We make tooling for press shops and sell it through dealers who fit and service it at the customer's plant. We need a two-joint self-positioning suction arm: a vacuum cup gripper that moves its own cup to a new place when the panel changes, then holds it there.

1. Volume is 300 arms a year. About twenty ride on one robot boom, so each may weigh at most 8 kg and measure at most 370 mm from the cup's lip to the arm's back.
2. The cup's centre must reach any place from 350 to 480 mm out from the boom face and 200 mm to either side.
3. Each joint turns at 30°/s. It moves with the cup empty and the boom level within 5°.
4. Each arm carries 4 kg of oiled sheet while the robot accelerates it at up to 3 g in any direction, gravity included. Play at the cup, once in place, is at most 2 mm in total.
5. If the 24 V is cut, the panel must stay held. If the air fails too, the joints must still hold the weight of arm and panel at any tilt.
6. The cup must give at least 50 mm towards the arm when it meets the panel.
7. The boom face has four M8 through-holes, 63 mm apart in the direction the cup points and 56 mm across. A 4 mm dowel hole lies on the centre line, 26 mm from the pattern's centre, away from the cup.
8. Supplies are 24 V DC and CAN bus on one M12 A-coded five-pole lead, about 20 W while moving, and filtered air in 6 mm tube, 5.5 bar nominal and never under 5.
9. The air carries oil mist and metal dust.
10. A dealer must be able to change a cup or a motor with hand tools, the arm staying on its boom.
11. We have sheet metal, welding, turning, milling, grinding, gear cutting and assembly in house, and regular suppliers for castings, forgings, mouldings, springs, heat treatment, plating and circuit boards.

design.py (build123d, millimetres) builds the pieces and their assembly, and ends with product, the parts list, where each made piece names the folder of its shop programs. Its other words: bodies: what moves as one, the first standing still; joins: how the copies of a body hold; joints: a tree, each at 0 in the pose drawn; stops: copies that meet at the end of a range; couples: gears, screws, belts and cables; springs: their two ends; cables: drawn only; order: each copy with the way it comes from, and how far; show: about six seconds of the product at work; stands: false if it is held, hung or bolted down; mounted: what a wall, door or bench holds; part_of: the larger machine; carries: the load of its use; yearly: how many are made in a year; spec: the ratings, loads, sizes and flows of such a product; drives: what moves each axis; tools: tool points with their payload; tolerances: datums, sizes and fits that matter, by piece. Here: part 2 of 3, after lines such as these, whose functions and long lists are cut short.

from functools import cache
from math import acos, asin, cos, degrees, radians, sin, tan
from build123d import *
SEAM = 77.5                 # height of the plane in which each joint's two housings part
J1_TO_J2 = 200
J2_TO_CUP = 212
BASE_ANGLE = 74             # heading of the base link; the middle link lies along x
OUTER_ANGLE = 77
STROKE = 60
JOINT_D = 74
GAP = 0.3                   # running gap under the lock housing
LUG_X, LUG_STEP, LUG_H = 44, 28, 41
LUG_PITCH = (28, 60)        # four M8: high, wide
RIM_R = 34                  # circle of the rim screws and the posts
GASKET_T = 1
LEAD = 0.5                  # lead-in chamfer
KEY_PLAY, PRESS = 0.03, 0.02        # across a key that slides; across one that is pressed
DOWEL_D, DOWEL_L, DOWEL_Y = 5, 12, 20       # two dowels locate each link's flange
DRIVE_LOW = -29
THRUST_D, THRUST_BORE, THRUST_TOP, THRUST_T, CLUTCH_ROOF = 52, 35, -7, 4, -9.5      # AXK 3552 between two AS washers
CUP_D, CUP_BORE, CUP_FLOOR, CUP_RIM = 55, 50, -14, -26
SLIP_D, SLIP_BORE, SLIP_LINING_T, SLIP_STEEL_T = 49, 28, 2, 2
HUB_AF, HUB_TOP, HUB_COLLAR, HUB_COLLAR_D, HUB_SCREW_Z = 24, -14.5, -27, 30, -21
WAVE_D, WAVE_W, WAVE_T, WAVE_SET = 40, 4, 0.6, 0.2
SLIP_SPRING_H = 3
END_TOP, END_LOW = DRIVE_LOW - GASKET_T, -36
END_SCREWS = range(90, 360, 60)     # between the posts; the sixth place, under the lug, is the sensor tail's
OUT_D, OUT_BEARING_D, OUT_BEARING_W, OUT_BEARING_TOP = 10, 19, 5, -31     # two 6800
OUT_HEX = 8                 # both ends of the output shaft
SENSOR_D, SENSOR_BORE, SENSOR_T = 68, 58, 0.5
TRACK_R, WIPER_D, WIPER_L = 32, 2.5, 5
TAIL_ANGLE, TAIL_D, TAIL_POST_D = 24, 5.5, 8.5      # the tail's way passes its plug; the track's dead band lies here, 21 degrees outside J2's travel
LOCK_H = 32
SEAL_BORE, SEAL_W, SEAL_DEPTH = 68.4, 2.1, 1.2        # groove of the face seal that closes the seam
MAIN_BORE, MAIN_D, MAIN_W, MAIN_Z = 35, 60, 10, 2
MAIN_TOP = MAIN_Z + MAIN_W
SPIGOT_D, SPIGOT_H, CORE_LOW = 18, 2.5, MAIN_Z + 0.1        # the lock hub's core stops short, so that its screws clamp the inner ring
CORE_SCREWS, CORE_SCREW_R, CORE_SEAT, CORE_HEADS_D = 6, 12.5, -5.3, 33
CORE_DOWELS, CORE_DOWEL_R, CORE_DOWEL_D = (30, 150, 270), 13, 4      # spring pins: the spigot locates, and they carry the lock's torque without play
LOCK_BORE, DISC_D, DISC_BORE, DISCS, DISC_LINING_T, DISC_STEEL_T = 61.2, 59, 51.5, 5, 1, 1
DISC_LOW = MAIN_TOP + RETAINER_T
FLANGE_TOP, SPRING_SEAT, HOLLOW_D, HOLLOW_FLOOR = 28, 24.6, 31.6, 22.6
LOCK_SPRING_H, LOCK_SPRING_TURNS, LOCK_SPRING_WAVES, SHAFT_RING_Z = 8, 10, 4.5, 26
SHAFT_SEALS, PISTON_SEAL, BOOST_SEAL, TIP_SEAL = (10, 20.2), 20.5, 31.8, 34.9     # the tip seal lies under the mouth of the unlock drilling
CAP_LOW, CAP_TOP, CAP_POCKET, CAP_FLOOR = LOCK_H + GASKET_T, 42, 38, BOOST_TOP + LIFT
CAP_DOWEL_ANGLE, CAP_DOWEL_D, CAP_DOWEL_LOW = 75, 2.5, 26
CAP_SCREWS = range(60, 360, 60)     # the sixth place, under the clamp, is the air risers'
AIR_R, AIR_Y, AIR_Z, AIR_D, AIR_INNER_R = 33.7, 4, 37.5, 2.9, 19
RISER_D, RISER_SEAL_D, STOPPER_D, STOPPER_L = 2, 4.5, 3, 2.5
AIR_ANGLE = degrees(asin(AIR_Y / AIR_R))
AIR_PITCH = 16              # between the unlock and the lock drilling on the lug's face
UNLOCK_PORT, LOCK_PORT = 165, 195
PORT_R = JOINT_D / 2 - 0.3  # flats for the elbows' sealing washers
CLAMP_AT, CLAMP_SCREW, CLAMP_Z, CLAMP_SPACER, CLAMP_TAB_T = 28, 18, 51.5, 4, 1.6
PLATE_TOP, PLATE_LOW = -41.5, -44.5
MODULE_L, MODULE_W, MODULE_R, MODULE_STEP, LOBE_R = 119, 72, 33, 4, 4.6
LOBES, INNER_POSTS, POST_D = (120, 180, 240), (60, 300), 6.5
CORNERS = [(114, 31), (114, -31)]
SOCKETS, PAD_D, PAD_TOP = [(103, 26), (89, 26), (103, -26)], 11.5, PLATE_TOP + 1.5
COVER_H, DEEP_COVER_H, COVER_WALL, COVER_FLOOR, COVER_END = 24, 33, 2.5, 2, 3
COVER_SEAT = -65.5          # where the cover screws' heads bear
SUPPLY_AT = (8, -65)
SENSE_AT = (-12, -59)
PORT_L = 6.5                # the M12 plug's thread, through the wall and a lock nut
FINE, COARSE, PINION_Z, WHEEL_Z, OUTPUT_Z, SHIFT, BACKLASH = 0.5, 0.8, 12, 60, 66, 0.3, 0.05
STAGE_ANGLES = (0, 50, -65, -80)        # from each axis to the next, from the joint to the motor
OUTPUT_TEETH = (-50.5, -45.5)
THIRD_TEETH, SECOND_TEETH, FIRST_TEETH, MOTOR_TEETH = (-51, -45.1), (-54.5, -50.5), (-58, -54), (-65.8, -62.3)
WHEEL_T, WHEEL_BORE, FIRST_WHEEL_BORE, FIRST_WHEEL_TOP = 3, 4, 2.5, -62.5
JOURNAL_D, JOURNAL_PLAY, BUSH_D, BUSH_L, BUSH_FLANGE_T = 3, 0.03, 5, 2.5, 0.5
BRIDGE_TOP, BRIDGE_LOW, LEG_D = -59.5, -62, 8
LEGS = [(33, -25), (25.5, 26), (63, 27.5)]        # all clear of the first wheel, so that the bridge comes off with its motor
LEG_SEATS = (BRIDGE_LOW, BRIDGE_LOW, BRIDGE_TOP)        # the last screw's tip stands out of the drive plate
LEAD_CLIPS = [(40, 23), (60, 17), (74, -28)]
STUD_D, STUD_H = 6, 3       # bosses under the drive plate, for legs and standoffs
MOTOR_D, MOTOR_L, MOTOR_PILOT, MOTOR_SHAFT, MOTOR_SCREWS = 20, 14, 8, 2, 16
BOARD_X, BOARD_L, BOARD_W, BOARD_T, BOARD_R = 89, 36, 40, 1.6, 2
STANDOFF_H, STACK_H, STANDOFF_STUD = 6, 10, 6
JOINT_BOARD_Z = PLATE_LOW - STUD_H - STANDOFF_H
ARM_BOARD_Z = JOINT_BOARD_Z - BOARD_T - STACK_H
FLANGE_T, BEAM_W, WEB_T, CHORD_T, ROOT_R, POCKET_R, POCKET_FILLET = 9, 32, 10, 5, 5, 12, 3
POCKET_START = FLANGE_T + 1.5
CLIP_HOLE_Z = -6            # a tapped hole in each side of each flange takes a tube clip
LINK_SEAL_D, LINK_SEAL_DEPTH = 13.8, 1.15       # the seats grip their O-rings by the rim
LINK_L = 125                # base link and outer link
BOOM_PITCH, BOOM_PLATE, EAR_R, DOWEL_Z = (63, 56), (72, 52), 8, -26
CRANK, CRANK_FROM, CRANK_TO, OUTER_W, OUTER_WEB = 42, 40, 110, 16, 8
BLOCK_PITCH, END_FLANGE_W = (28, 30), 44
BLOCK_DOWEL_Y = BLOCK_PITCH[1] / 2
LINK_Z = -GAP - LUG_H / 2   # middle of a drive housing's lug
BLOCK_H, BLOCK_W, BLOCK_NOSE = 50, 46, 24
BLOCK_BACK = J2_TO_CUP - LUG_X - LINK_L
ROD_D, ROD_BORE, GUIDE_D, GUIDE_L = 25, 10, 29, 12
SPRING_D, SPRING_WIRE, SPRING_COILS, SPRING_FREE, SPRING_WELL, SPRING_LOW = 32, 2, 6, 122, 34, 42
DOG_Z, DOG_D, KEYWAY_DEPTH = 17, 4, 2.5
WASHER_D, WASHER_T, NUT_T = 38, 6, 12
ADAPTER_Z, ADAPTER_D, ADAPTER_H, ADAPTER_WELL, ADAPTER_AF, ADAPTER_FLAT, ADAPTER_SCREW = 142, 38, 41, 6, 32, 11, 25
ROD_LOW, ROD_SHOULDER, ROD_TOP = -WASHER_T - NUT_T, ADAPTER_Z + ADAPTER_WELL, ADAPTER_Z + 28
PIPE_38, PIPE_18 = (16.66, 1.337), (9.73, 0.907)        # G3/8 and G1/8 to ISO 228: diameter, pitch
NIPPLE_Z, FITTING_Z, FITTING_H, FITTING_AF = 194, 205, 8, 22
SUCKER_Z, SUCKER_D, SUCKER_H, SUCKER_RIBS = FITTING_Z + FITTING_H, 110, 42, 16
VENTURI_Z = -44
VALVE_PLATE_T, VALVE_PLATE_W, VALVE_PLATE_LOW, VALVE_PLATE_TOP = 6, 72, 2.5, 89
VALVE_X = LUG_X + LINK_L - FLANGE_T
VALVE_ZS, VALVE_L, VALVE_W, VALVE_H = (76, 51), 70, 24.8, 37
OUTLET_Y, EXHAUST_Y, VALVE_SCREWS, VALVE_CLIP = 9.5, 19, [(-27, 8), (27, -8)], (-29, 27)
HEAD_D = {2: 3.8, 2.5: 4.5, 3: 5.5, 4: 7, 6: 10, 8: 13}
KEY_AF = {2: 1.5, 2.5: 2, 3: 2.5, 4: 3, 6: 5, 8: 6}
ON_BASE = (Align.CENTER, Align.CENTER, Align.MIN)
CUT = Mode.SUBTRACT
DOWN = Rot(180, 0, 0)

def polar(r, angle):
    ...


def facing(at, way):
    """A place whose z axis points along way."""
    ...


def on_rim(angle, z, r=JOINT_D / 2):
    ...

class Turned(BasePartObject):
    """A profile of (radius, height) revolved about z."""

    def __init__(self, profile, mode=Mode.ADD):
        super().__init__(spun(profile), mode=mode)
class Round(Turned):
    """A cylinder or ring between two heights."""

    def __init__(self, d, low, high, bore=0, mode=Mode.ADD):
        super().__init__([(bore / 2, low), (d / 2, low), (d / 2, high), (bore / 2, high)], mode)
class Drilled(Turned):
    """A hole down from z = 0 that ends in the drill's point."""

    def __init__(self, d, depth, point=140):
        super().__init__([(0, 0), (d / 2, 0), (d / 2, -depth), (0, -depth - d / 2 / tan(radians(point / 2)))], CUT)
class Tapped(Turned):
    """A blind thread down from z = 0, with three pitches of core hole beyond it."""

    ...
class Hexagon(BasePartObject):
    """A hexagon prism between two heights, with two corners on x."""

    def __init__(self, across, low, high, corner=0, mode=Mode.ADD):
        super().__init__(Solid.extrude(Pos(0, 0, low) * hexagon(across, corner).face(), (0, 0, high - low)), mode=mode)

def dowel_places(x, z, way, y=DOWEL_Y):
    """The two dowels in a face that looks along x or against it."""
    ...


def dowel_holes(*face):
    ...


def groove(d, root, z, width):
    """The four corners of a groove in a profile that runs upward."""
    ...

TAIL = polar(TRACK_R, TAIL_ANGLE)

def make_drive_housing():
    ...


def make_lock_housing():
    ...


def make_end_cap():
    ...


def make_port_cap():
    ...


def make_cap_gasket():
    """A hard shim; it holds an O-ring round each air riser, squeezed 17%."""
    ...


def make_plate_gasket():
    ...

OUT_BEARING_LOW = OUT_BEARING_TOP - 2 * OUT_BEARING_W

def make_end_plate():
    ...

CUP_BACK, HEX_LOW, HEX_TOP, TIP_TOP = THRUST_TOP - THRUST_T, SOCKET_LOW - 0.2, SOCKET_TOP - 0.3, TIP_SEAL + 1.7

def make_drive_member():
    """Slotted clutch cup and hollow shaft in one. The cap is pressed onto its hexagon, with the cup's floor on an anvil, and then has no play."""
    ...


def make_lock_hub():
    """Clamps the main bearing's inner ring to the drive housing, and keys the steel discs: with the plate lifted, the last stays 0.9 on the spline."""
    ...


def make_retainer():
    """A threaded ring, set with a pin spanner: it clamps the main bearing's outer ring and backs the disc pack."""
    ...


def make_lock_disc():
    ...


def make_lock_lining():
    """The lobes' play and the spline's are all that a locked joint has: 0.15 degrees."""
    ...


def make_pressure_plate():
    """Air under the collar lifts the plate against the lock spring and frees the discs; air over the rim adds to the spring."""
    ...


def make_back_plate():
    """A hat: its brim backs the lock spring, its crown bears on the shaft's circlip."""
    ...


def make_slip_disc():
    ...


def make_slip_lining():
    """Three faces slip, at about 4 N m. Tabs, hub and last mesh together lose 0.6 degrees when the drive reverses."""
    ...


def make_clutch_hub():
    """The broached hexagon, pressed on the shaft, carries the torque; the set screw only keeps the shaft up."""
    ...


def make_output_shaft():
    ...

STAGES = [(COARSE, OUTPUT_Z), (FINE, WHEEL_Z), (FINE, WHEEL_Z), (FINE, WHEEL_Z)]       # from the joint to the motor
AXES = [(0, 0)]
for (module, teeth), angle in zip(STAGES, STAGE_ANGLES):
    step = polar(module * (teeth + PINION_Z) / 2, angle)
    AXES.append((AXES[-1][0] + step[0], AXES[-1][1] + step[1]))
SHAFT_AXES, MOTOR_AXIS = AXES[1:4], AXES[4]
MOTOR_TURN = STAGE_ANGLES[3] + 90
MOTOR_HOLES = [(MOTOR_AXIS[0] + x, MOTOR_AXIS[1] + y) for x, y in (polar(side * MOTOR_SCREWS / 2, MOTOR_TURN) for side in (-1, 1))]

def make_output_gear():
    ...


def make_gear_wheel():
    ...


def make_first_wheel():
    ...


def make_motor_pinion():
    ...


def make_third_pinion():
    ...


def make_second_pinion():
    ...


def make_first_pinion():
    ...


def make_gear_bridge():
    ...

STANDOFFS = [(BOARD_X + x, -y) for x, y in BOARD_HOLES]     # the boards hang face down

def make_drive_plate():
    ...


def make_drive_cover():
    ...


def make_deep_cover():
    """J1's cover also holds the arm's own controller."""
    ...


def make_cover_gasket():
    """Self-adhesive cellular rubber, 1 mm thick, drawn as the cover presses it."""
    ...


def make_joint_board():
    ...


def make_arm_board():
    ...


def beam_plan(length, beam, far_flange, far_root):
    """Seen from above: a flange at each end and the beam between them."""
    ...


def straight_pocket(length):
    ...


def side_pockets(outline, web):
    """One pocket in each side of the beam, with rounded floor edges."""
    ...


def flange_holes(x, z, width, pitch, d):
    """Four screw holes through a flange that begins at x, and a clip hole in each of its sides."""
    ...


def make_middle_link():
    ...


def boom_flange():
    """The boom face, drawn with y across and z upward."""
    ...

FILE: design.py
@cache
def make_base_link():
    back = LINK_L - FLANGE_T
    with BuildPart() as link:
        with BuildSketch(Plane.XZ) as side:
            Rectangle(LINK_L, LUG_H, align=(Align.MIN, Align.CENTER))
            with Locations((back, 0)):
                Rectangle(FLANGE_T, 2 * LUG_H, align=(Align.MIN, Align.CENTER))
            fillet([v for v in side.vertices() if abs(v.X - back) < 0.01 and abs(v.Y) < LUG_H - 1], 6.5)
        extrude(amount=JOINT_D / 2, both=True)
        extrude(beam_plan(LINK_L, BEAM_W, JOINT_D, ROOT_R), LUG_H, both=True, mode=Mode.INTERSECT)
        with BuildSketch(Plane.YZ.offset(back)):
            Rectangle(3 * LUG_H, 3 * LUG_H)
            add(boom_flange(), mode=CUT)
        extrude(amount=FLANGE_T, mode=CUT)
        add(side_pockets(straight_pocket(LINK_L), WEB_T), mode=CUT)
        flange_holes(0, 0, JOINT_D, LUG_PITCH, 8.5)
        flange_holes(back, 0, 0, BOOM_PITCH, 8.5)
        dowel_holes(0, 0, -1)
        with Locations(facing((LINK_L, 0, DOWEL_Z), (1, 0, 0))):
            Drilled(4, 7)
    return link.part


def crank_outline(inset, start, end):
    """The outer link's side between start and end, inset from its top and bottom."""
    rise = degrees(asin(CRANK / (CRANK ** 2 + (CRANK_TO - CRANK_FROM) ** 2) ** 0.5))
    half, slip = LUG_H / 2 - inset, inset * tan(radians(rise / 2))
    return [(start, -half), (CRANK_FROM - slip, -half), (CRANK_TO - slip, CRANK - half), (end, CRANK - half),
            (end, CRANK + half), (CRANK_TO + slip, CRANK + half), (CRANK_FROM + slip, half), (start, half)]


def crank_pocket():
    with BuildSketch() as pocket:
        Polygon(*crank_outline(CHORD_T - 1, POCKET_START, LINK_L), align=None)
        with Locations((CRANK_TO - 2, 0)):
            Rectangle(LINK_L, 4 * CRANK, align=(Align.MIN, Align.CENTER), mode=CUT)
        fillet(pocket.vertices(), 5.5)
    return pocket.sketch


@cache
def make_outer_link():
    with BuildPart() as link:
        with BuildSketch(Plane.XZ) as side:
            Polygon(*crank_outline(0, 0, LINK_L), align=None)
            fillet([v for v in side.vertices() if 0 < v.X < LINK_L - 1], 10)
        extrude(amount=JOINT_D / 2, both=True)
        extrude(beam_plan(LINK_L, OUTER_W, END_FLANGE_W, 0), 2 * CRANK, both=True, mode=Mode.INTERSECT)
        add(side_pockets(crank_pocket(), OUTER_WEB), mode=CUT)
        flange_holes(0, 0, JOINT_D, LUG_PITCH, 8.5)
        flange_holes(LINK_L - FLANGE_T, CRANK, END_FLANGE_W, BLOCK_PITCH, 6.6)
        dowel_holes(0, 0, -1)
        dowel_holes(LINK_L, CRANK, 1, BLOCK_DOWEL_Y)
    return link.part


BOLT_Z = LINK_Z + BOOM_PITCH[0] / 2


@cache
def make_valve_plate():
    """Drawn flat: x across, y upward. It stands square to the link, under the two upper boom bolts."""
    with BuildPart() as plate:
        with BuildSketch() as outline:
            with Locations((0, VALVE_PLATE_LOW)):
                Rectangle(VALVE_PLATE_W, VALVE_PLATE_TOP - VALVE_PLATE_LOW, align=(Align.CENTER, Align.MIN))
                RectangleRounded(BEAM_W + 2 * ROOT_R + 1, 12, 4.5, mode=CUT)
            with Locations([(0, z) for z in VALVE_ZS]):
                SlotCenterToCenter(2 * OUTLET_Y, 16, mode=CUT)
            for d, places in ((8.5, [(side * BOOM_PITCH[1] / 2, BOLT_Z) for side in (-1, 1)]), (3, [(y, z + up) for y, up in VALVE_SCREWS for z in VALVE_ZS]), (4, [VALVE_CLIP])):
                with Locations(places):
                    Circle(d / 2, mode=CUT)
        extrude(amount=VALVE_PLATE_T)
    return plate.part


# ---------------------------------------------------------------- plunger
@cache
def make_guide_block():
    with BuildPart() as block:
        with BuildSketch() as outline:
            with Locations((-BLOCK_BACK, 0)):
                Rectangle(BLOCK_BACK + BLOCK_NOSE, BLOCK_W, align=(Align.MIN, Align.CENTER))
            fillet(outline.vertices().group_by(Axis.X)[-1], 7)
            chamfer(outline.vertices().group_by(Axis.X)[0], 1)
        extrude(amount=BLOCK_H)
        Turned([(0, 0), (GUIDE_D / 2 + LEAD, 0), (GUIDE_D / 2, LEAD), (GUIDE_D / 2, SPRING_LOW), (SPRING_WELL / 2, SPRING_LOW),
                (SPRING_WELL / 2, BLOCK_H - LEAD), (SPRING_WELL / 2 + LEAD, BLOCK_H), (0, BLOCK_H)], CUT)
        with Locations([facing((-BLOCK_BACK, y * BLOCK_PITCH[1] / 2, LINK_Z + CRANK + h * BLOCK_PITCH[0] / 2), (-1, 0, 0)) for y in (-1, 1) for h in (-1, 1)]):
            Tapped(6, 13)
        dowel_holes(-BLOCK_BACK, LINK_Z + CRANK, -1, BLOCK_DOWEL_Y)
        with Locations(on_rim(0, DOG_Z, 0)):        # for the dog screw
            Round(6, 0, BLOCK_NOSE, mode=CUT)
    return block.part


BUSH_R = (GUIDE_D + 0.05) / 2
GUIDE_PROFILE = [(ROD_D / 2, LEAD), (ROD_D / 2 + LEAD, 0), (BUSH_R - 0.3, 0), (BUSH_R, 1), (BUSH_R, GUIDE_L), (ROD_D / 2 + LEAD, GUIDE_L), (ROD_D / 2, GUIDE_L - LEAD)]


@cache
def make_guide_bush():
    with BuildPart() as bush:
        Turned(GUIDE_PROFILE)
    return bush.part


ROD_R, ROD_THREAD_END = (ROD_D - 0.1) / 2, ROD_SHOULDER + 15       # 0.04 of play is left once the rod is coated and the bushes are pressed
ROD_GROOVES = [(21.8, -WASHER_T - 1.5, 3), (17.8, ROD_SHOULDER + 1.5, 3)]
ROD_PROFILE = [(ROD_BORE / 2, ROD_LOW), (11, ROD_LOW), (12, ROD_LOW + 1), *groove(24, *ROD_GROOVES[0])[:3], (ROD_R, -WASHER_T), (ROD_R, ROD_SHOULDER),
               *groove(20, *ROD_GROOVES[1])[1:], (10, ROD_THREAD_END - 1.5), (8.5, ROD_THREAD_END), (8.5, ROD_TOP - LEAD), (8.5 - LEAD, ROD_TOP), (ROD_BORE / 2, ROD_TOP)]
KEYWAY = (DOG_Z - 1, DOG_Z + STROKE)        # centres of its two ends


@cache
def make_plunger_rod():
    """M24 x 1.5 and G3/8 at the rear, M20 x 1.5 at the front; the vacuum runs through it."""
    with BuildPart() as rod:
        Turned(ROD_PROFILE)
        with Locations(facing((0, 0, ROD_LOW), (0, 0, -1))):
            Tapped(PIPE_38[0], 11, PIPE_38[1])
        with BuildSketch(Plane.YZ.offset(ROD_D / 2 - KEYWAY_DEPTH)):     # keeps the rod from turning and ends its stroke
            with Locations((0, sum(KEYWAY) / 2)):
                SlotCenterToCenter(KEYWAY[1] - KEYWAY[0], DOG_D + 0.1, rotation=90)
        extrude(amount=KEYWAY_DEPTH, mode=CUT)
    return rod.part


ADAPTER_FLOOR = ADAPTER_H - 12
ADAPTER_PROFILE = [(SPRING_WELL / 2, 0), (ADAPTER_D / 2 - LEAD, 0), (ADAPTER_D / 2, LEAD), (ADAPTER_D / 2, ADAPTER_H - 1.5), (ADAPTER_D / 2 - 1.5, ADAPTER_H),
                   (PIPE_38[0] / 2, ADAPTER_H), (PIPE_38[0] / 2, ADAPTER_FLOOR), (9.25, ADAPTER_FLOOR), (9.25, ADAPTER_WELL + 16), (10, ADAPTER_WELL + 16),
                   (10, ADAPTER_WELL), (SPRING_WELL / 2, ADAPTER_WELL)]


@cache
def make_cup_adapter():
    with BuildPart() as adapter:
        Turned(ADAPTER_PROFILE)
        with Locations((0, 0, ADAPTER_H - ADAPTER_FLAT)), PolarLocations(ADAPTER_AF / 2, 2):
            Box(ADAPTER_D, ADAPTER_D, ADAPTER_FLAT, align=(Align.MIN, Align.CENTER, Align.MIN), mode=CUT)
        with Locations(on_rim(90, ADAPTER_SCREW + 0.5, 0)):
            Round(5, 0, ADAPTER_D, mode=CUT)
    return adapter.part


@cache
def make_plunger_spring():
    """14 N fitted, 65 N at the end of the stroke."""
    with BuildPart() as spring:
        Round(SPRING_D, 0, ROD_SHOULDER - SPRING_LOW, SPRING_D - 2 * SPRING_WIRE)
    return spring.part


@cache
def make_stop_washer():
    with BuildPart() as washer:
        Round(WASHER_D, 0, WASHER_T, ROD_D + 0.2)
    return washer.part


FITTING_PROFILE = [(PIPE_38[0] / 2, -FITTING_H), (12, -FITTING_H), (12, 2), (19, 2), (19, 4), (PIPE_38[0] / 2, 4)]


@cache
def make_cup_fitting():
    """G3/8 inside; its flange is vulcanised into the cup."""
    with BuildPart() as fitting:
        Turned(FITTING_PROFILE)
        with Locations((0, 0, -FITTING_H)), PolarLocations(FITTING_AF / 2, 6, 30):
            Box(4, 12, FITTING_H - 2, align=(Align.MIN, Align.CENTER, Align.MIN), mode=CUT)
    return fitting.part


SUCKER_R = SUCKER_D / 2
SUCKER_OUTSIDE = [(12, 0), (26, 0), (28, 2), (28.5, 8), (38, 14), (41, 15), (41, 19.5), (31.5, 24.5), (30, 27), (32, 29), (SUCKER_R - 3, 37), (SUCKER_R, 39.5), (SUCKER_R, SUCKER_H)]
SUCKER_INSIDE = [(SUCKER_R - 2, SUCKER_H), (SUCKER_R - 4, 39.3), (30.5, 31.2), (27.3, 27.3), (29.7, 22.7), (38.3, 18.1), (38.3, 17), (26, 9.5), (24, 6), (12, 6), (12, 4)]


@cache
def make_suction_cup():
    """One and a half bellows."""
    with BuildPart() as cup:
        Turned(SUCKER_OUTSIDE + SUCKER_INSIDE + [(19, 4), (19, 2), (12, 2)])
        with BuildPart(mode=Mode.PRIVATE) as rib:
            with BuildSketch(Plane.XZ):
                Polygon((32, 30), (32, 28), (SUCKER_R - 5, 34.8), (SUCKER_R - 3.5, 37.5), align=None)
            extrude(amount=0.8, both=True)
        with PolarLocations(0, SUCKER_RIBS):
            add(rib.part)
        with Locations((0, 0, 6)), PolarLocations(18, 8):       # cleats that keep the sheet off the port
            Cone(2.5, 2, 2.5, align=ON_BASE)
    return cup.part


# ---------------------------------------------------------------- standard parts
def shank(d, length, top=0):
    tip = min(0.12 * d, 0.6)
    return [(0, -length), (d / 2 - tip, -length), (d / 2, tip - length), (d / 2, top)]


@cache
def make_cap_screw(d, length):
    r = HEAD_D[d] / 2
    with BuildPart() as screw:
        Turned(shank(d, length) + [(r, 0), (r, 0.9 * d), (r - 0.1 * d, d), (0, d)])
        Hexagon(KEY_AF[d], 0.45 * d, d, mode=CUT)
    return screw.part


@cache
def make_set_screw(d, length, dog=0):
    with BuildPart() as screw:
        Turned(shank(d, length - dog) + [(0, 0)])
        if dog:
            Round(DOG_D, -length, 0)
        Hexagon(d / 2, -0.39 * d, 0, mode=CUT)
    return screw.part


@cache
def make_nut(d, across, high):
    corner = across / cos(radians(30)) / 2
    edge = 0.8 * (corner - across / 2)
    with BuildPart() as nut:
        Hexagon(across, 0, high)
        Turned([(d / 2, 0), (across / 2 - 0.05, 0), (corner + 0.05, edge), (corner + 0.05, high - edge), (across / 2 - 0.05, high), (d / 2, high)], Mode.INTERSECT)
    return nut.part


@cache
def make_ring(d, bore, high):
    """Washers, bearing rings and the film sensor."""
    with BuildPart() as ring:
        Round(d, 0, high, bore)
    return ring.part


@cache
def make_retaining_ring(d, bore, high):
    with BuildPart() as ring:
        Round(d, 0, high, bore)
        Box(d, 2, 3 * high, align=(Align.MIN, Align.CENTER, Align.CENTER), mode=CUT)
    return ring.part


@cache
def make_o_ring(bore, cord):
    with BuildPart() as ring:
        Torus((bore + cord) / 2, cord / 2)
    return ring.part


@cache
def make_wave_spring(outside, fitted):
    """One turn of four waves, drawn a little higher than they are fitted."""
    swing = (fitted + WAVE_SET - WAVE_T) / 2
    with BuildPart() as spring:
        rims = [Edge.make_spline([(*polar(d / 2, a), swing * (1 + cos(radians(4 * a))) - WAVE_SET / 2) for a in range(0, 360, 15)], periodic=True) for d in (outside, outside - 2 * WAVE_W)]
        add(Solid.extrude(Face.make_surface_from_curves(*rims), (0, 0, WAVE_T)))
    return spring.part


@cache
def make_wave_coil(outside, fitted, turns, waves):
    """Flat wire, crest to crest, that climbs to each next turn in half a wave; drawn a little higher than it is fitted."""
    gap, climb_at = 0.04, round(360 - 180 / waves)
    pitch = (fitted + WAVE_SET + gap) / turns

    def wave(angle):
        return (1 - cos(radians(waves * angle))) / 2

    def height(angle):
        turn, at = divmod(angle, 360)
        return pitch * (turn + wave(max(0, at - climb_at))) + (pitch - WAVE_T - gap) * wave(angle) - WAVE_SET / 2

    with BuildPart() as spring:
        angles = range(0, 360 * (turns - 1) + climb_at + 1, 10)
        rims = [Edge.make_spline([(*polar(d / 2, a), height(a)) for a in angles]) for d in (outside, outside - 2 * WAVE_W)]
        add(Solid.extrude(Face.make_surface_from_curves(*rims), (0, 0, WAVE_T)))
    return spring.part


@cache
def make_seam_seal():
    """A PTFE jacket that opens outward; its spring presses the lower lip on the drive housing."""
    heel, edge, lip = SEAL_BORE / 2, SEAL_BORE / 2 + SEAL_W - 0.15, -GAP - 0.15
    with BuildPart() as seal:
        Turned([(heel, 0), (edge - 0.4, lip), (edge, lip), (edge, 0), (heel + 0.7, 0.3), (heel + 0.7, SEAL_DEPTH - 0.4), (edge, SEAL_DEPTH - 0.4), (edge, SEAL_DEPTH), (heel, SEAL_DEPTH)])
    return seal.part


@cache
def make_pin(d, length):
    with BuildPart() as pin:
        Turned([(0, 0), (0.4 * d, 0), (d / 2, 0.1 * d), (d / 2, length - 0.1 * d), (0.4 * d, length), (0, length)])
    return pin.part


@cache
def make_spring_pin(d, length):
    with BuildPart() as pin:
        add(make_pin(d + PRESS, length))
        Round(0.6 * d, 0, length, mode=CUT)
    return pin.part


@cache
def make_wiper():
    """A sprung acetal tip in a sleeve."""
    r = WIPER_D / 2 - 0.02
    with BuildPart() as wiper:
        Turned([(0, -GAP), (0.5, -GAP), (0.9, 0), (r, 0), (r, WIPER_L - LEAD), (r - 0.3, WIPER_L), (0, WIPER_L)])
    return wiper.part


LEAD_RISE = 1.6


@cache
def make_lead_clip():
    """A pad and a finger; the lead runs along x."""
    with BuildPart() as clip:
        with BuildSketch(Plane.YZ):
            Polygon((-4, 0), (4, 0), (4, 2 * LEAD_RISE), (-3, 2 * LEAD_RISE), (-2, 1.6), (-1.2, 2.4), (3, 2.4), (3, 0.8), (-4, 0.8), align=None)
        extrude(amount=4, both=True)
    return clip.part


@cache
def make_gear_bush():
    with BuildPart() as bush:
        Round(BUSH_D + 0.04, 0, BUSH_L, JOURNAL_D)
        Round(7, -BUSH_FLANGE_T, 0, JOURNAL_D)
    return bush.part


@cache
def make_standoff(high):
    with BuildPart() as standoff:
        Hexagon(5.5, 0, high)
        Turned(shank(3, STANDOFF_STUD) + [(0, 0)])
        Round(3, high - 5, high, mode=CUT)
    return standoff.part


# ---------------------------------------------------------------- bought units
@cache
def make_motor_stator():
    with BuildPart() as stator:
        Round(MOTOR_D + 2, 0, 3)
        Round(MOTOR_PILOT - 0.02, -1.5, 0)
        Round(MOTOR_D - 4, 3, MOTOR_L - 2)
        Round(MOTOR_SHAFT + 0.1, -2, MOTOR_L, mode=CUT)
        with PolarLocations(MOTOR_SCREWS / 2, 2):
            Round(2, 0, 3, mode=CUT)
    return stator.part


@cache
def make_motor_rotor():
    with BuildPart() as rotor:
        Round(MOTOR_D, 3.5, MOTOR_L, MOTOR_D - 3)
        Round(MOTOR_D, MOTOR_L - 1.2, MOTOR_L)
        Round(MOTOR_SHAFT - 0.02, MOTOR_TEETH[0] - BRIDGE_TOP, MOTOR_L)
    return rotor.part


@cache
def make_m8_socket():
    with BuildPart() as socket:
        Round(8, -7, 0)
        Hexagon(10, 0, 3, corner=1)
        Round(10, 3, 8, 8)
    return socket.part


@cache
def make_blank_plug():
    with BuildPart() as plug:
        Turned(shank(8, 5) + [(5.2, 0), (5.2, 1.4), (4.6, 2), (0, 2)])
        Hexagon(4, -1, 2, mode=CUT)
    return plug.part


PLUG_Z, PLUG_H = PAD_TOP + 8, 32


@cache
def make_plug_nut():
    with BuildPart() as nut:
        Turned(shank(8, 4.5) + [(4.6, 0), (5, 0.5), (5, 6.5), (4.6, 7), (0, 7)])
    return nut.part


@cache
def make_plug_body():
    with BuildPart() as plug:
        Turned([(0, 7), (4.7, 7), (4.7, 22), (3.6, 26), (3.6, 27), (3.1, 27), (3.1, 28), (3.5, 28), (3.2, PLUG_H), (0, PLUG_H)])
    return plug.part


@cache
def make_m12_plug():
    with BuildPart() as plug:
        Round(12, -PORT_L, 14)
        Hexagon(15, 0, 3, corner=1)
        Round(10, 5, 14, mode=CUT)
    return plug.part


@cache
def make_m12_insert():
    with BuildPart() as insert:
        Round(10, 5, 15)
        Round(8, 8, 15, mode=CUT)
        with Locations((0, 0), *[polar(2.5, a) for a in range(45, 360, 90)]):
            Round(1, 8, 13)
    return insert.part


@cache
def make_straight_fitting(thread, long, across, high, tube):
    with BuildPart() as fitting:
        Turned(shank(thread, long) + [(across / 2 - 0.5, 0), (across / 2 - 0.5, high - 3), (tube / 2 + 1, high - 3), (tube / 2 + 1, high - 1.5),
                                      (across / 2 - 0.5, high - 1.5), (across / 2 - 0.5, high), (0, high)])
        Hexagon(across, 0, high / 2, corner=1)
        Round(tube, 2, high, mode=CUT)
        Round(tube / 2 + 0.5, -long, 2, mode=CUT)
    return fitting.part


CELL_L, CELL_W, CELL_T, CELL_NOSE = 17, 10, 7, 7.5


@cache
def make_vacuum_sensor():
    """A closed case with cell and amplifier."""
    with BuildPart() as sensor:
        with BuildSketch():
            RectangleRounded(CELL_L, CELL_W, 1.5)
        extrude(amount=-CELL_T)
        with Locations(DOWN):
            Turned(shank(5, CELL_NOSE) + [(0, 0)])
        Round(2, -2, CELL_NOSE, mode=CUT)
    return sensor.part


@cache
def make_sensor_fitting():
    """M5 inside, so that it is also the sensor's nut."""
    with BuildPart() as fitting:
        Turned([(0, 0), (4.5, 0), (4.5, 15), (3, 15), (3, 16.5), (4.5, 16.5), (4.5, 18), (0, 18)])
        Hexagon(10, 0, 8, corner=1)
        Turned([(0, 0), (2.5, 0), (2.5, 6), (1.25, 6), (1.25, 7), (2, 7), (2, 18), (0, 18)], CUT)
    return fitting.part


@cache
def make_elbow(thread, long, across, rise, leg, tube):
    """The stem stands on z, the tube comes in along x at the height rise."""
    body = tube + 5
    with BuildPart() as elbow:
        Turned(shank(thread, long) + [(body / 2 - 1, 0), (body / 2 - 1, rise), (0, rise)])
        Hexagon(across, 0, 3.5, corner=1)
        with Locations(facing((0, 0, rise), (1, 0, 0))):
            Turned([(0, -body / 2), (body / 2 - 1.5, -body / 2), (body / 2, 1.5 - body / 2), (body / 2, leg - 3), (tube / 2 + 1, leg - 3), (tube / 2 + 1, leg - 1.5),
                    (body / 2, leg - 1.5), (body / 2, leg), (0, leg)])
            Round(tube, -tube / 2, leg, mode=CUT)
        Round(tube / 2 + 0.5, -long, rise, mode=CUT)
    return elbow.part


@cache
def make_port_plug():
    with BuildPart() as plug:
        Turned(shank(PIPE_18[0], 6) + [(6.5, 0), (6.5, 7), (0, 7)])
        Hexagon(5, 2, 7, mode=CUT)
    return plug.part


@cache
def make_silencer():
    with BuildPart() as silencer:
        Turned(shank(PIPE_18[0], 6) + [(5.8, 0), (5.8, 6), (4.2, 25), (3.4, 26), (0, 26)])
        Hexagon(12, 0, 5, corner=1)
        Round(5, -6, 22, mode=CUT)
    return silencer.part


# A valve's origin is the middle of its outlet face; x points away from the plate, y along the spool.
VALVE_PORTS = [(0, side * OUTLET_Y, -1) for side in (-1, 1)] + [(VALVE_H, y, 1) for y in (-EXHAUST_Y, 0, EXHAUST_Y)]
END_CAP_SCREWS = [(5, 7.5), (32, -7.5)]
PILOT_SCREW = facing((4.5, -54, -6.5), (-1, 0, 0))
OVERRIDE = facing((1, -VALVE_L / 2 - 6.5, 0), (-1, 0, 0))
PILOT_END, COIL_END, COIL_X, GLAND_X, GLAND_END = -60, -90, 17, 55, -106


def brick(x0, x1, y0, y1, width, corner, axis):
    with BuildPart() as solid:
        with Locations((x0, y0, 0)):
            Box(x1 - x0, y1 - y0, width, align=(Align.MIN, Align.MIN, Align.CENTER))
        fillet(solid.edges().filter_by(axis), corner)
    return solid.part


@cache
def make_valve_body():
    with BuildPart() as valve:
        add(brick(0, VALVE_H, -VALVE_L / 2, VALVE_L / 2, VALVE_W, 1.5, Axis.Y))
        with Locations([facing((x, y, 0), (way, 0, 0)) for x, y, way in VALVE_PORTS]):
            Round(PIPE_18[0], -8, 0, mode=CUT)
        with Locations([facing((0, y, z), (1, 0, 0)) for y, z in VALVE_SCREWS]):
            Round(3.4, 0, VALVE_H, mode=CUT)
            Round(6, VALVE_H - 2, VALVE_H, mode=CUT)
        with Locations(facing((VALVE_H / 2, -VALVE_L / 2, 0), (0, 1, 0))):
            Round(14, 0, 6, mode=CUT)
        with Locations([facing((x, VALVE_L / 2, z), (0, 1, 0)) for x, z in END_CAP_SCREWS]):
            Round(2.5, -5.5, 0, mode=CUT)
    return valve.part


@cache
def make_valve_end():
    with BuildPart() as end:
        add(brick(0, VALVE_H, VALVE_L / 2, VALVE_L / 2 + 6, VALVE_W, 3, Axis.Y))
        with Locations(facing((VALVE_H / 2, VALVE_L / 2 + 6, 0), (0, 1, 0))):
            Turned([(0, 0), (10.5, 0), (10, 2), (8.5, 2.5), (8, 7), (7, 8), (0, 8)])
        with Locations([facing((x, VALVE_L / 2, z), (0, 1, 0)) for x, z in END_CAP_SCREWS]):
            Round(2.9, 0, 6, mode=CUT)
            Round(5.2, 3.5, 6, mode=CUT)
    return end.part

@cache
def make_valve_solenoid():
    """Pilot and coil."""
    with BuildPart() as solenoid:
        add(brick(1, VALVE_H - 1, PILOT_END + 12, -VALVE_L / 2, VALVE_W - 1, 2, Axis.Y))
        add(brick(3, VALVE_H - 5, PILOT_END, PILOT_END + 12, VALVE_W - 4, 1, Axis.Y))
        add(brick(2, 32, COIL_END, PILOT_END, 22, 2, Axis.Y))
        with Locations(facing((VALVE_H / 2, -VALVE_L / 2, 0), (0, 1, 0))):
            Round(14, 0, 6)
        with Locations(facing((COIL_X, COIL_END, 0), (0, -1, 0))):
            Round(6, 0, 6.5)
        with Locations(OVERRIDE):
            Round(8, -4, 0, mode=CUT)
        with Locations(PILOT_SCREW):
            Round(5, 0, 2, mode=CUT)
            Round(2.5, -10, 0, mode=CUT)
    return solenoid.part


@cache
def make_valve_override():
    with BuildPart() as button:
        with Locations(OVERRIDE):
            Round(8, -4, 1)
            with Locations((0, 0, 1)):
                Box(8, 1, 1, mode=CUT)
    return button.part


@cache
def make_coil_nut():
    with BuildPart() as nut:
        with Locations(facing((COIL_X, COIL_END, 0), (0, -1, 0))):
            Turned([(3, 0), (8, 0), (8, 1.5), (5, 2.5), (5, 7), (3, 7)])
    return nut.part


@cache
def make_valve_plug():
    with BuildPart() as plug:
        add(brick(32, 68, COIL_END + 2, PILOT_END + 2, 21, 1.5, Axis.X))
        with Locations(facing((GLAND_X, COIL_END + 2, 0), (0, -1, 0))):
            Round(15, 0, 6)
            Hexagon(14, 6, COIL_END + 2 - GLAND_END, corner=2)
    return plug.part


VENTURI_STEM, VENTURI_INLET, VENTURI_SENSE, VENTURI_SEAM, VENTURI_EXHAUST = ROD_LOW - VENTURI_Z, 20, 15, 20, 37


@cache
def make_venturi():
    """Air comes in at +y and leaves through the silencer at -y; the jet draws on the stem, and on the sense port at -x."""
    with BuildPart() as venturi:
        Turned([(0, -22), (12.5, -22), (13.5, -21), (13.5, -13.5), (13, -13), (11, -13), (15, -8), (15, 9), (11, 14), (PIPE_38[0] / 2, 14), (PIPE_38[0] / 2, VENTURI_STEM + 8), (0, VENTURI_STEM + 8)])
        with Locations((0, 0, -22)), PolarLocations(12.5, 2):       # spanner flats on the stem's head
            Box(2, 14, 9, align=(Align.MIN, Align.CENTER, Align.MIN), mode=CUT)
        with Locations(on_rim(220, -10.5, 15)):
            Round(4, -4.5, 0, mode=CUT)
        with Locations(facing((0, 0, 0), (0, -1, 0))):
            Turned([(0, -VENTURI_INLET), (10, -VENTURI_INLET), (11, 1 - VENTURI_INLET), (11, VENTURI_SEAM - 0.3), (10.6, VENTURI_SEAM), (11, VENTURI_SEAM + 0.3),
                    (11, VENTURI_EXHAUST - 1), (10, VENTURI_EXHAUST), (0, VENTURI_EXHAUST)])
            # Inlet thread, nozzle, suction room, diffuser and silencer seat
            Turned([(0, -VENTURI_INLET), (PIPE_18[0] / 2, -VENTURI_INLET), (PIPE_18[0] / 2, -12), (0.8, -6), (0.8, -3), (4, -3), (4, 2), (1.6, 3), (1.6, 8), (4, 24),
                    (8, 24), (8, VENTURI_EXHAUST), (0, VENTURI_EXHAUST)], CUT)
        with Locations(facing((0, 0, 0), (-1, 0, 0))):
            Round(11, 0, VENTURI_SENSE)
            Round(5, VENTURI_SENSE - 6, VENTURI_SENSE, mode=CUT)
            Round(2, 0, VENTURI_SENSE, mode=CUT)
        Round(4.5, 0, 8, mode=CUT)
        Round(ROD_BORE, 8, VENTURI_STEM + 8, mode=CUT)
    return venturi.part


@cache
def make_venturi_silencer():
    with BuildPart() as plug:
        with Locations(facing((0, 0, 0), (0, -1, 0))):
            Round(16, 25, VENTURI_EXHAUST - 0.3, 2)
    return plug.part


@cache
def make_nipple():
    reach = FITTING_Z + 8 - NIPPLE_Z
    with BuildPart() as nipple:
        Round(PIPE_38[0], -reach, reach)
        Hexagon(19, -4, 4, corner=1.5)
        Round(ROD_BORE, -reach, reach, mode=CUT)
    return nipple.part


LOOP_BORE, LOOP_D, LOOP_Z = 11.5, 19, CLAMP_Z - CAP_TOP


@cache
def make_clamp_band():
    with BuildPart() as band:
        with BuildSketch(Plane.XY.offset(CLAMP_SPACER)):
            with Locations((0, CLAMP_SCREW - 4)):
                RectangleRounded(10, 18, 3)
            with Locations((0, CLAMP_SCREW)):
                Circle(1.7, mode=CUT)
        extrude(amount=CLAMP_TAB_T)
        with Locations(facing((0, 0, LOOP_Z), (1, 0, 0))):
            Round(LOOP_D - 0.4, -1.2, 1.2)
            Round(LOOP_D - 2.4, -6, 6, mode=CUT)
    return band.part


@cache
def make_clamp_cushion():
    with BuildPart() as cushion:
        with Locations(facing((0, 0, LOOP_Z), (1, 0, 0))):
            Turned([(LOOP_BORE / 2, -7), (LOOP_D / 2 - 1, -7), (LOOP_D / 2, -6), (LOOP_D / 2, -1.2), (LOOP_D / 2 - 1.2, -1.2), (LOOP_D / 2 - 1.2, 1.2),
                    (LOOP_D / 2, 1.2), (LOOP_D / 2, 6), (LOOP_D / 2 - 1, 7), (LOOP_BORE / 2, 7)])
        add(make_clamp_band(), mode=CUT)
    return cushion.part


CLIP_REACH, CLIP_RISE, CLIP_T, CLIP_EYE = 14, 6.5, 1.6, 11.6


@cache
def make_tube_clip():
    """A steel strap: a tab under the screw, and an eye along y."""
    with BuildPart() as clip:
        with BuildSketch():
            with Locations((CLIP_REACH / 2 - 2, 0)):
                RectangleRounded(CLIP_REACH + 4, 9, 3)
            Circle(2.2, mode=CUT)
        extrude(amount=CLIP_T)
        with Locations(facing((CLIP_REACH, 0, CLIP_RISE), (0, 1, 0))):
            Round(CLIP_EYE, -1.5, 1.5)
            Round(CLIP_EYE - 1.6, -5, 5, mode=CUT)
    return clip.part


@cache
def make_clip_cushion():
    with BuildPart() as cushion:
        with Locations(facing((CLIP_REACH, 0, CLIP_RISE), (0, 1, 0))):
            Turned([(4.2, -7), (5.9, -7), (6.4, -6), (6.4, -1.5), (CLIP_EYE / 2 - 0.8, -1.5), (CLIP_EYE / 2 - 0.8, 1.5), (6.4, 1.5), (6.4, 6), (5.9, 7), (4.2, 7)])
        add(make_tube_clip(), mode=CUT)
    return cushion.part


@cache
def make_cable_tie(bundle, width):
    with BuildPart() as tie:
        Round(bundle + 0.6 * width, -width / 2, width / 2, bundle)
        with Locations((bundle / 2 + 0.7 * width, 0, 0)):
            Box(*[1.25 * width] * 3)
    return tie.part


LOOP = [(0, 0, 57), (15, -10, 65), (34, -20, 77), (60, -25, 91), (96, -19, 101), (123, -9, 96)]      # the tubes' loop over J2, on the outer link
WRAP_D, WRAP_T, WRAP_W, WRAP_TURNS = 15, 0.8, 17, 6


@cache
def make_spiral_wrap():
    """A band wound round the loop."""
    path = Edge.make_spline(LOOP)
    half, steps, sections = WRAP_W / 2 / path.length, 12 * WRAP_TURNS, []
    for k in range(steps + 1):
        along = half + (1 - 2 * half) * k / steps
        out = (path % along).cross(Vector(0, 0, 1)).normalized().rotate(Axis((0, 0, 0), path % along), 30 * k - 135)
        corners = [(along - half, WRAP_D / 2), (along + half, WRAP_D / 2), (along + half, WRAP_D / 2 - WRAP_T), (along - half, WRAP_D / 2 - WRAP_T)]
        sections.append([path @ min(max(at, 0), 1) + out * r for at, r in corners])
    skin = [Face(Wire.make_polygon(sections[end])) for end in (0, -1)]
    for k in range(0, steps, 6):        # half a turn at a time
        edges = [Edge.make_spline(list(points), parameters=list(range(7))) for points in zip(*sections[k:k + 7])]
        skin += [Face.make_surface_from_curves(edges[n - 1], edges[n]) for n in range(4)]
    with BuildPart() as wrap:
        add(Solid(Shell(skin)))
    return wrap.part


# ---------------------------------------------------------------- where things stand
BASE = Pos(-J1_TO_J2, 0, SEAM) * Rot(0, 0, BASE_ANGLE)
OUTER = Pos(0, 0, SEAM) * Rot(0, 0, OUTER_ANGLE)
MIDDLE = Pos(0, 0, SEAM)
DRIVES = [BASE, OUTER]
LOCKS = [Pos(-J1_TO_J2, 0, SEAM), MIDDLE * Rot(0, 0, 180)]
LOCK_TURNS = [-BASE_ANGLE, 180 - OUTER_ANGLE]      # of each lock housing against its drive housing
PLUNGER = OUTER * Pos(J2_TO_CUP, 0, 0)
VENTURI = PLUNGER * Pos(0, 0, VENTURI_Z)
VALVES = [BASE * Pos(VALVE_X, 0, z) for z in VALVE_ZS]


def each(frames, *places):
    return [frame * place for frame in frames for place in places]


def up(*heights):
    return [Pos(0, 0, z) for z in heights]


def hung(points, z):
    """Places for screws that go in from below."""
    return [Pos(x, y, z) * DOWN for x, y in points]


def rim(angles, r=RIM_R):
    return [polar(r, a) for a in angles]


def on_flange(x, z, pitch, way):
    return [facing((x, y * pitch[1] / 2, z + h * pitch[0] / 2), (way, 0, 0)) for y in (-1, 1) for h in (-1, 1)]


def meshed(joint):
    """The three pinion shafts and the motor's rotor, each turned so that its teeth mesh with the wheel before it."""
    turn, places = LOCK_TURNS[joint], []
    for (_, teeth), angle, axis in zip(STAGES, STAGE_ANGLES, AXES[1:]):
        turn = (angle + 180 + 180 / PINION_Z - (turn - angle) * teeth / PINION_Z) % (360 / PINION_Z)
        places.append(DRIVES[joint] * Pos(*axis) * Rot(0, 0, turn))
    return places


THIRDS, SECONDS, FIRSTS, ROTORS = zip(meshed(0), meshed(1))
LOCK_LININGS = [DISC_LOW + k * (DISC_LINING_T + DISC_STEEL_T) for k in range(DISCS + 1)]
SLIP_LININGS = [CUP_FLOOR - SLIP_LINING_T - k * (SLIP_LINING_T + SLIP_STEEL_T) for k in range(2)]
SLIP_DISCS = [z - SLIP_STEEL_T for z in SLIP_LININGS] + [HUB_COLLAR]
LINK_DOWELS = (each(DRIVES, *dowel_places(LUG_X - DOWEL_L / 2, LINK_Z, 1)) + each(LOCKS, *dowel_places(LUG_X - DOWEL_L / 2, LUG_H / 2, 1))
               + each([PLUNGER], *dowel_places(DOWEL_L / 2 - BLOCK_BACK, LINK_Z + CRANK, -1, BLOCK_DOWEL_Y)))
BOOM_BOLTS = on_flange(0, LINK_Z, BOOM_PITCH, -1)
CLIPS = [OUTER * Plane((LUG_X + LINK_L - FLANGE_T / 2, side * END_FLANGE_W / 2, LINK_Z + CRANK + CLIP_HOLE_Z), (-1, 0, 0), (0, side, 0)).location for side in (-1, 1)]
CLIPS += [BASE * Plane((VALVE_X - VALVE_PLATE_T, *VALVE_CLIP), (0, 0, 1), (-1, 0, 0)).location]
CAP_ELBOW_RISE = 7
CAP_ELBOWS = [LOCKS[0] * Plane((*polar(PORT_R, a), AIR_Z), (0, 0, 1), (*polar(1, a), 0)).location for a in (UNLOCK_PORT, LOCK_PORT)]
VENTURI_ELBOW = VENTURI * Plane((0, VENTURI_INLET, 0), (-1, 0, -0.8), (0, 1, 0)).location
SUPPLY_PLUG, SENSE_PORT = [BASE * Plane((MODULE_L, *at), (0, 1, 0), (1, 0, 0)).location for at in (SUPPLY_AT, SENSE_AT)]
SOCKET_PLACES = [BASE * Pos(*at) for at in SOCKETS] + [OUTER * Pos(*SOCKETS[0])]
TIES = [BASE * facing((108, 25, 73), (0.8, -0.6, -0.1)), OUTER * Plane((130, 14, -50), (1, 0, 0.2), (0.2, 0.35, -1)).location]


def outlet(side):
    return facing((0, side * OUTLET_Y, 0), (-1, 0, 0))


if __name__ == "__main__":
    assembly = Compound(children=[
        BASE * Pos(LUG_X, 0, LINK_Z) * make_base_link(),  # Base link-1
        LOCKS[0] * Pos(LUG_X, 0, LUG_H / 2) * make_middle_link(),  # Middle link-1
        OUTER * Pos(LUG_X, 0, LINK_Z) * make_outer_link(),  # Outer link-1
        *[p * make_cap_screw(8, 20) for p in each(DRIVES, *on_flange(LUG_X + FLANGE_T, LINK_Z, LUG_PITCH, 1))],  # Link screw
        *[p * make_cap_screw(8, 20) for p in each(LOCKS, *on_flange(LUG_X + FLANGE_T, LUG_H / 2, LUG_PITCH, 1))],  # Link screw
        *[p * make_o_ring(11, 1.5) for p in each(LOCKS, *[facing((LUG_X + LINK_SEAL_DEPTH / 2, 0, (LUG_H + s * AIR_PITCH) / 2), (1, 0, 0)) for s in (-1, 1)])],  # Link seal
        *[p * make_pin(DOWEL_D, DOWEL_L) for p in LINK_DOWELS],  # Link dowel
        *[BASE * Pos(VALVE_X, 0, 0) * p * make_cap_screw(8, 35) for p in BOOM_BOLTS[0::2]],  # Boom bolt
        *[BASE * Pos(VALVE_X - VALVE_PLATE_T, 0, 0) * p * make_cap_screw(8, 35) for p in BOOM_BOLTS[1::2]],  # Boom bolt
        *[BASE * p * make_nut(8, 13, 6.8) for p in on_flange(LUG_X + LINK_L, LINK_Z, BOOM_PITCH, 1)],  # Boom nut
        BASE * facing((LUG_X + LINK_L - 6, 0, LINK_Z + DOWEL_Z), (1, 0, 0)) * make_pin(4, 16),  # Boom dowel-1

        *[p * make_drive_housing() for p in DRIVES],  # Drive housing
        *[p * make_lock_housing() for p in LOCKS],  # Lock housing
        *[p * make_ring(SENSOR_D, SENSOR_BORE, SENSOR_T) for p in each(DRIVES, *up(-GAP - SENSOR_T))],  # Ring sensor
        *[p * make_wiper() for p in each(LOCKS, Pos(TRACK_R, 0, 0))],  # Wiper
        *[p * make_seam_seal() for p in LOCKS],  # Seam seal
        *[p * make_ring(47.4, MAIN_BORE, MAIN_W) for p in each(DRIVES, *up(MAIN_Z))],  # Main bearing inner
        *[p * make_ring(MAIN_D, 47.6, MAIN_W) for p in each(LOCKS, *up(MAIN_Z))],  # Main bearing outer
        *[p * make_retainer() for p in each(LOCKS, *up(MAIN_TOP))],  # Retainer
        *[p * make_lock_hub() for p in DRIVES],  # Lock hub
        *[p * make_spring_pin(CORE_DOWEL_D, DOWEL_L) for p in each(DRIVES, *[Pos(*at, CORE_LOW - DOWEL_L / 2) for at in rim(CORE_DOWELS, CORE_DOWEL_R)])],  # Lock hub dowel
        *[p * make_cap_screw(4, 14) for p in each(DRIVES, *hung(rim(range(0, 360, 360 // CORE_SCREWS), CORE_SCREW_R), CORE_SEAT))],  # Lock hub screw
        *[p * make_ring(THRUST_D, THRUST_BORE, THRUST_T - 1) for p in each(DRIVES, *up(CUP_BACK + 1))],  # Thrust bearing
        *[p * make_ring(THRUST_D, THRUST_BORE, 1) for p in each(LOCKS, *up(CUP_BACK))],  # Thrust washer
        *[p * make_drive_member() for p in LOCKS],  # Drive member
        *[p * make_o_ring(11.5, 1.5) for p in each(LOCKS, *up(*SHAFT_SEALS))],  # Shaft seal
        *[p * make_o_ring(6.3, 1) for p in each(LOCKS, *up(TIP_SEAL))],  # Tip seal
        *[p * make_lock_lining() for p in each(LOCKS, *up(*LOCK_LININGS))],  # Lock lining
        *[p * make_lock_disc() for p in each(DRIVES, *up(*[z + DISC_LINING_T for z in LOCK_LININGS[:-1]]))],  # Lock disc
        *[p * make_pressure_plate() for p in LOCKS],  # Pressure plate
        *[p * make_o_ring(42.5, 2) for p in each(LOCKS, *up(PISTON_SEAL))],  # Piston seal
        *[p * make_o_ring(48.5, 2) for p in each(LOCKS, *up(BOOST_SEAL))],  # Rim seal
        *[p * make_wave_coil(WAVE_D, LOCK_SPRING_H, LOCK_SPRING_TURNS, LOCK_SPRING_WAVES) for p in each(LOCKS, *up(SPRING_SEAT))],  # Lock spring
        *[p * make_back_plate() for p in LOCKS],  # Back plate
        *[p * make_retaining_ring(18, 13.4, 1) for p in each(LOCKS, *up(SHAFT_RING_Z))],  # Shaft ring
        *[p * make_cap_gasket() for p in each(LOCKS, *up(LOCK_H))],  # Cap gasket
        *[p * make_o_ring(RISER_D, 1.2) for p in each(LOCKS, *[Pos(*at, LOCK_H + GASKET_T / 2) for at in rim((-AIR_ANGLE, AIR_ANGLE), AIR_R)])],  # Riser seal
        *[p * make_pin(CAP_DOWEL_D, DOWEL_L) for p in each(LOCKS, Pos(*polar(RIM_R, CAP_DOWEL_ANGLE), CAP_DOWEL_LOW))],  # Cap dowel
        LOCKS[0] * make_port_cap(),  # Port cap-1
        LOCKS[1] * make_end_cap(),  # End cap-1
        *[p * make_pin(STOPPER_D + 0.08, STOPPER_L) for p in each(LOCKS, *[on_rim(a, AIR_Z, JOINT_D / 2 - STOPPER_L - 0.1) for a in (-AIR_ANGLE, AIR_ANGLE)])],  # Drilling plug
        *[p * make_cap_screw(2.5, 12) for p in each(LOCKS, *[Pos(*at, CAP_POCKET) for at in rim(CAP_SCREWS)])],  # Cap screw

        *[p * make_slip_lining() for p in each(LOCKS, *up(*SLIP_LININGS))],  # Slip lining
        *[p * make_slip_disc() for p in each(LOCKS, *up(*SLIP_DISCS))],  # Slip disc
        *[p * make_wave_spring(SLIP_D, SLIP_SPRING_H) for p in each(LOCKS, *up(HUB_COLLAR + SLIP_STEEL_T))],  # Slip spring
        *[p * make_clutch_hub() for p in LOCKS],  # Clutch hub
        *[p * make_set_screw(4, 6) for p in each(LOCKS, on_rim(90, HUB_SCREW_Z, (OUT_HEX + PRESS) / 2 + 6))],  # Hub screw
        *[p * make_output_shaft() for p in LOCKS],  # Output shaft
        *[p * make_ring(12.9, OUT_D, OUT_BEARING_W) for p in each(LOCKS, *up(OUT_BEARING_LOW, OUT_BEARING_LOW + OUT_BEARING_W))],  # Shaft bearing inner
        *[p * make_ring(OUT_BEARING_D, 13, OUT_BEARING_W) for p in each(DRIVES, *up(OUT_BEARING_LOW, OUT_BEARING_LOW + OUT_BEARING_W))],  # Shaft bearing outer
        *[p * make_plate_gasket() for p in each(DRIVES, *up(END_TOP))],  # Plate gasket
        *[p * make_end_plate() for p in DRIVES],  # End plate
        *[p * make_cap_screw(2.5, 12) for p in each(DRIVES, *hung(rim(END_SCREWS), END_LOW))],  # End plate screw

        *[p * make_drive_plate() for p in DRIVES],  # Drive plate
        *[p * make_cap_screw(3, 14) for p in each(DRIVES, *hung(rim(INNER_POSTS), PLATE_LOW))],  # Post screw
        *[p * make_ring(TAIL_D + PRESS, TAIL_D - 1, DRIVE_LOW - PLATE_LOW) for p in each(DRIVES, Pos(*TAIL, PLATE_LOW))],  # Tail sleeve
        *[p * make_output_gear() for p in each(LOCKS, *up(OUTPUT_TEETH[0]))],  # Output gear
        *[p * make_ring(12, 4.3, 1) for p in each(LOCKS, *up(OUTPUT_TEETH[0] - 1))],  # Gear washer
        *[p * make_cap_screw(4, 8) for p in each(LOCKS, *hung([(0, 0)], OUTPUT_TEETH[0] - 1))],  # Gear screw
        *[p * make_third_pinion() for p in THIRDS],  # Third pinion
        *[p * make_second_pinion() for p in SECONDS],  # Second pinion
        *[p * make_first_pinion() for p in FIRSTS],  # First pinion
        *[p * make_gear_wheel() for p in each(THIRDS, *up(THIRD_TEETH[0] - WHEEL_T)) + each(SECONDS, *up(SECOND_TEETH[0] - WHEEL_T))],  # Gear wheel
        *[p * make_first_wheel() for p in each(FIRSTS, *up(FIRST_WHEEL_TOP - WHEEL_T))],  # First wheel
        *[p * make_motor_pinion() for p in each(ROTORS, *up(MOTOR_TEETH[0]))],  # Motor pinion
        *[p * make_motor_rotor() for p in each(ROTORS, *up(BRIDGE_TOP))],  # Motor rotor
        *[p * make_motor_stator() for p in each(DRIVES, Pos(*MOTOR_AXIS, BRIDGE_TOP) * Rot(0, 0, MOTOR_TURN))],  # Motor stator
        *[p * make_cap_screw(2, 5) for p in each(DRIVES, *hung(MOTOR_HOLES, BRIDGE_LOW))],  # Motor screw
        *[p * make_gear_bush() for p in each(DRIVES, *[Pos(*at, PLATE_LOW) for at in SHAFT_AXES], *hung(SHAFT_AXES, BRIDGE_TOP))],  # Gear bush
        *[p * make_gear_bridge() for p in DRIVES],  # Gear bridge
        *[p * make_cap_screw(3, 20) for p in each(DRIVES, *[Pos(*at, z) * DOWN for at, z in zip(LEGS, LEG_SEATS)])],  # Bridge screw
        *[p * make_lead_clip() for p in each(DRIVES, *hung(LEAD_CLIPS, PLATE_LOW))],  # Lead clip
        *[p * make_standoff(STANDOFF_H) for p in each(DRIVES, *hung(STANDOFFS, PLATE_LOW - STUD_H))],  # Standoff
        *[p * make_joint_board() for p in each(DRIVES, *hung([(BOARD_X, 0)], JOINT_BOARD_Z))],  # Joint board
        *[BASE * p * make_standoff(STACK_H) for p in hung(STANDOFFS, JOINT_BOARD_Z - BOARD_T)],  # Long standoff
        BASE * Pos(BOARD_X, 0, ARM_BOARD_Z) * DOWN * make_arm_board(),  # Arm board-1
        *[frame * p * make_cap_screw(3, 6) for frame, z in zip(DRIVES, (ARM_BOARD_Z, JOINT_BOARD_Z)) for p in hung(STANDOFFS, z - BOARD_T)],  # Board screw
        BASE * make_deep_cover(),  # Deep cover-1
        OUTER * make_drive_cover(),  # Drive cover-1
        *[p * make_cover_gasket() for p in DRIVES],  # Cover gasket
        *[p * make_cap_screw(3, 35) for p in each(DRIVES, *hung(rim(LOBES), COVER_SEAT))],  # Lobe screw
        *[p * make_cap_screw(3, 25) for p in each(DRIVES, *hung(CORNERS, COVER_SEAT))],  # Corner screw
        *[p * make_m8_socket() for p in each(SOCKET_PLACES, *up(PAD_TOP))],  # M8 socket
        *[p * make_nut(8, 10, 2) for p in each(SOCKET_PLACES, *hung([(0, 0)], PLATE_LOW))],  # M8 lock nut
        *[p * make_plug_nut() for p in each(SOCKET_PLACES, *up(PLUG_Z))],  # M8 plug nut
        *[p * make_plug_body() for p in each(SOCKET_PLACES, *up(PLUG_Z))],  # M8 plug
        *[OUTER * Pos(*at, PAD_TOP) * make_blank_plug() for at in SOCKETS[1:]],  # Blank plug
        SUPPLY_PLUG * make_m12_plug(),  # M12 plug-1
        SUPPLY_PLUG * make_m12_insert(),  # M12 insert-1
        SUPPLY_PLUG * Pos(0, 0, -COVER_END) * DOWN * make_nut(12, 14, 2.5),  # M12 lock nut-1
        SENSE_PORT * Pos(0, 0, -COVER_END) * make_vacuum_sensor(),  # Vacuum sensor-1
        SENSE_PORT * make_sensor_fitting(),  # Sensor fitting-1

        PLUNGER * make_guide_block(),  # Guide block-1
        *[OUTER * p * make_cap_screw(6, 20) for p in on_flange(LUG_X + LINK_L - FLANGE_T, LINK_Z + CRANK, BLOCK_PITCH, -1)],  # Block screw
        *[PLUNGER * p * make_guide_bush() for p in (Pos(0, 0, GUIDE_L) * DOWN, Pos(0, 0, SPRING_LOW - GUIDE_L))],  # Guide bush
        PLUNGER * on_rim(0, DOG_Z, ROD_D / 2 - KEYWAY_DEPTH + 12.2) * make_set_screw(6, 12, 3),  # Dog screw-1
        PLUNGER * make_plunger_rod(),  # Plunger rod-1
        PLUNGER * Pos(0, 0, SPRING_LOW) * make_plunger_spring(),  # Plunger spring-1
        PLUNGER * Pos(0, 0, -WASHER_T) * make_stop_washer(),  # Stop washer-1
        PLUNGER * Pos(0, 0, ROD_LOW) * make_nut(24, 36, NUT_T),  # Rod nut-1
        PLUNGER * Pos(0, 0, ADAPTER_Z) * make_cup_adapter(),  # Cup adapter-1
        PLUNGER * on_rim(90, ADAPTER_Z + ADAPTER_SCREW + 0.5, 8.5 + 8) * make_set_screw(5, 8),  # Adapter screw-1
        PLUNGER * Pos(0, 0, NIPPLE_Z) * make_nipple(),  # Nipple-1
        PLUNGER * Pos(0, 0, SUCKER_Z) * make_cup_fitting(),  # Cup fitting-1
        PLUNGER * Pos(0, 0, SUCKER_Z) * make_suction_cup(),  # Suction cup-1
        VENTURI * make_venturi(),  # Venturi-1
        VENTURI * make_venturi_silencer(),  # Venturi silencer-1
        VENTURI_ELBOW * make_elbow(PIPE_18[0], 6, 13, 10, 20, 6),  # Venturi elbow-1
        VENTURI * facing((-VENTURI_SENSE, 0, 0), (-1, 0, 0)) * make_straight_fitting(5, 4, 9, 13, 4),  # Sense fitting-1

        BASE * Plane((VALVE_X - VALVE_PLATE_T, 0, 0), (0, 1, 0), (1, 0, 0)).location * make_valve_plate(),  # Valve plate-1
        *[p * make_valve_body() for p in VALVES],  # Valve body
        *[p * make_valve_end() for p in VALVES],  # Valve end
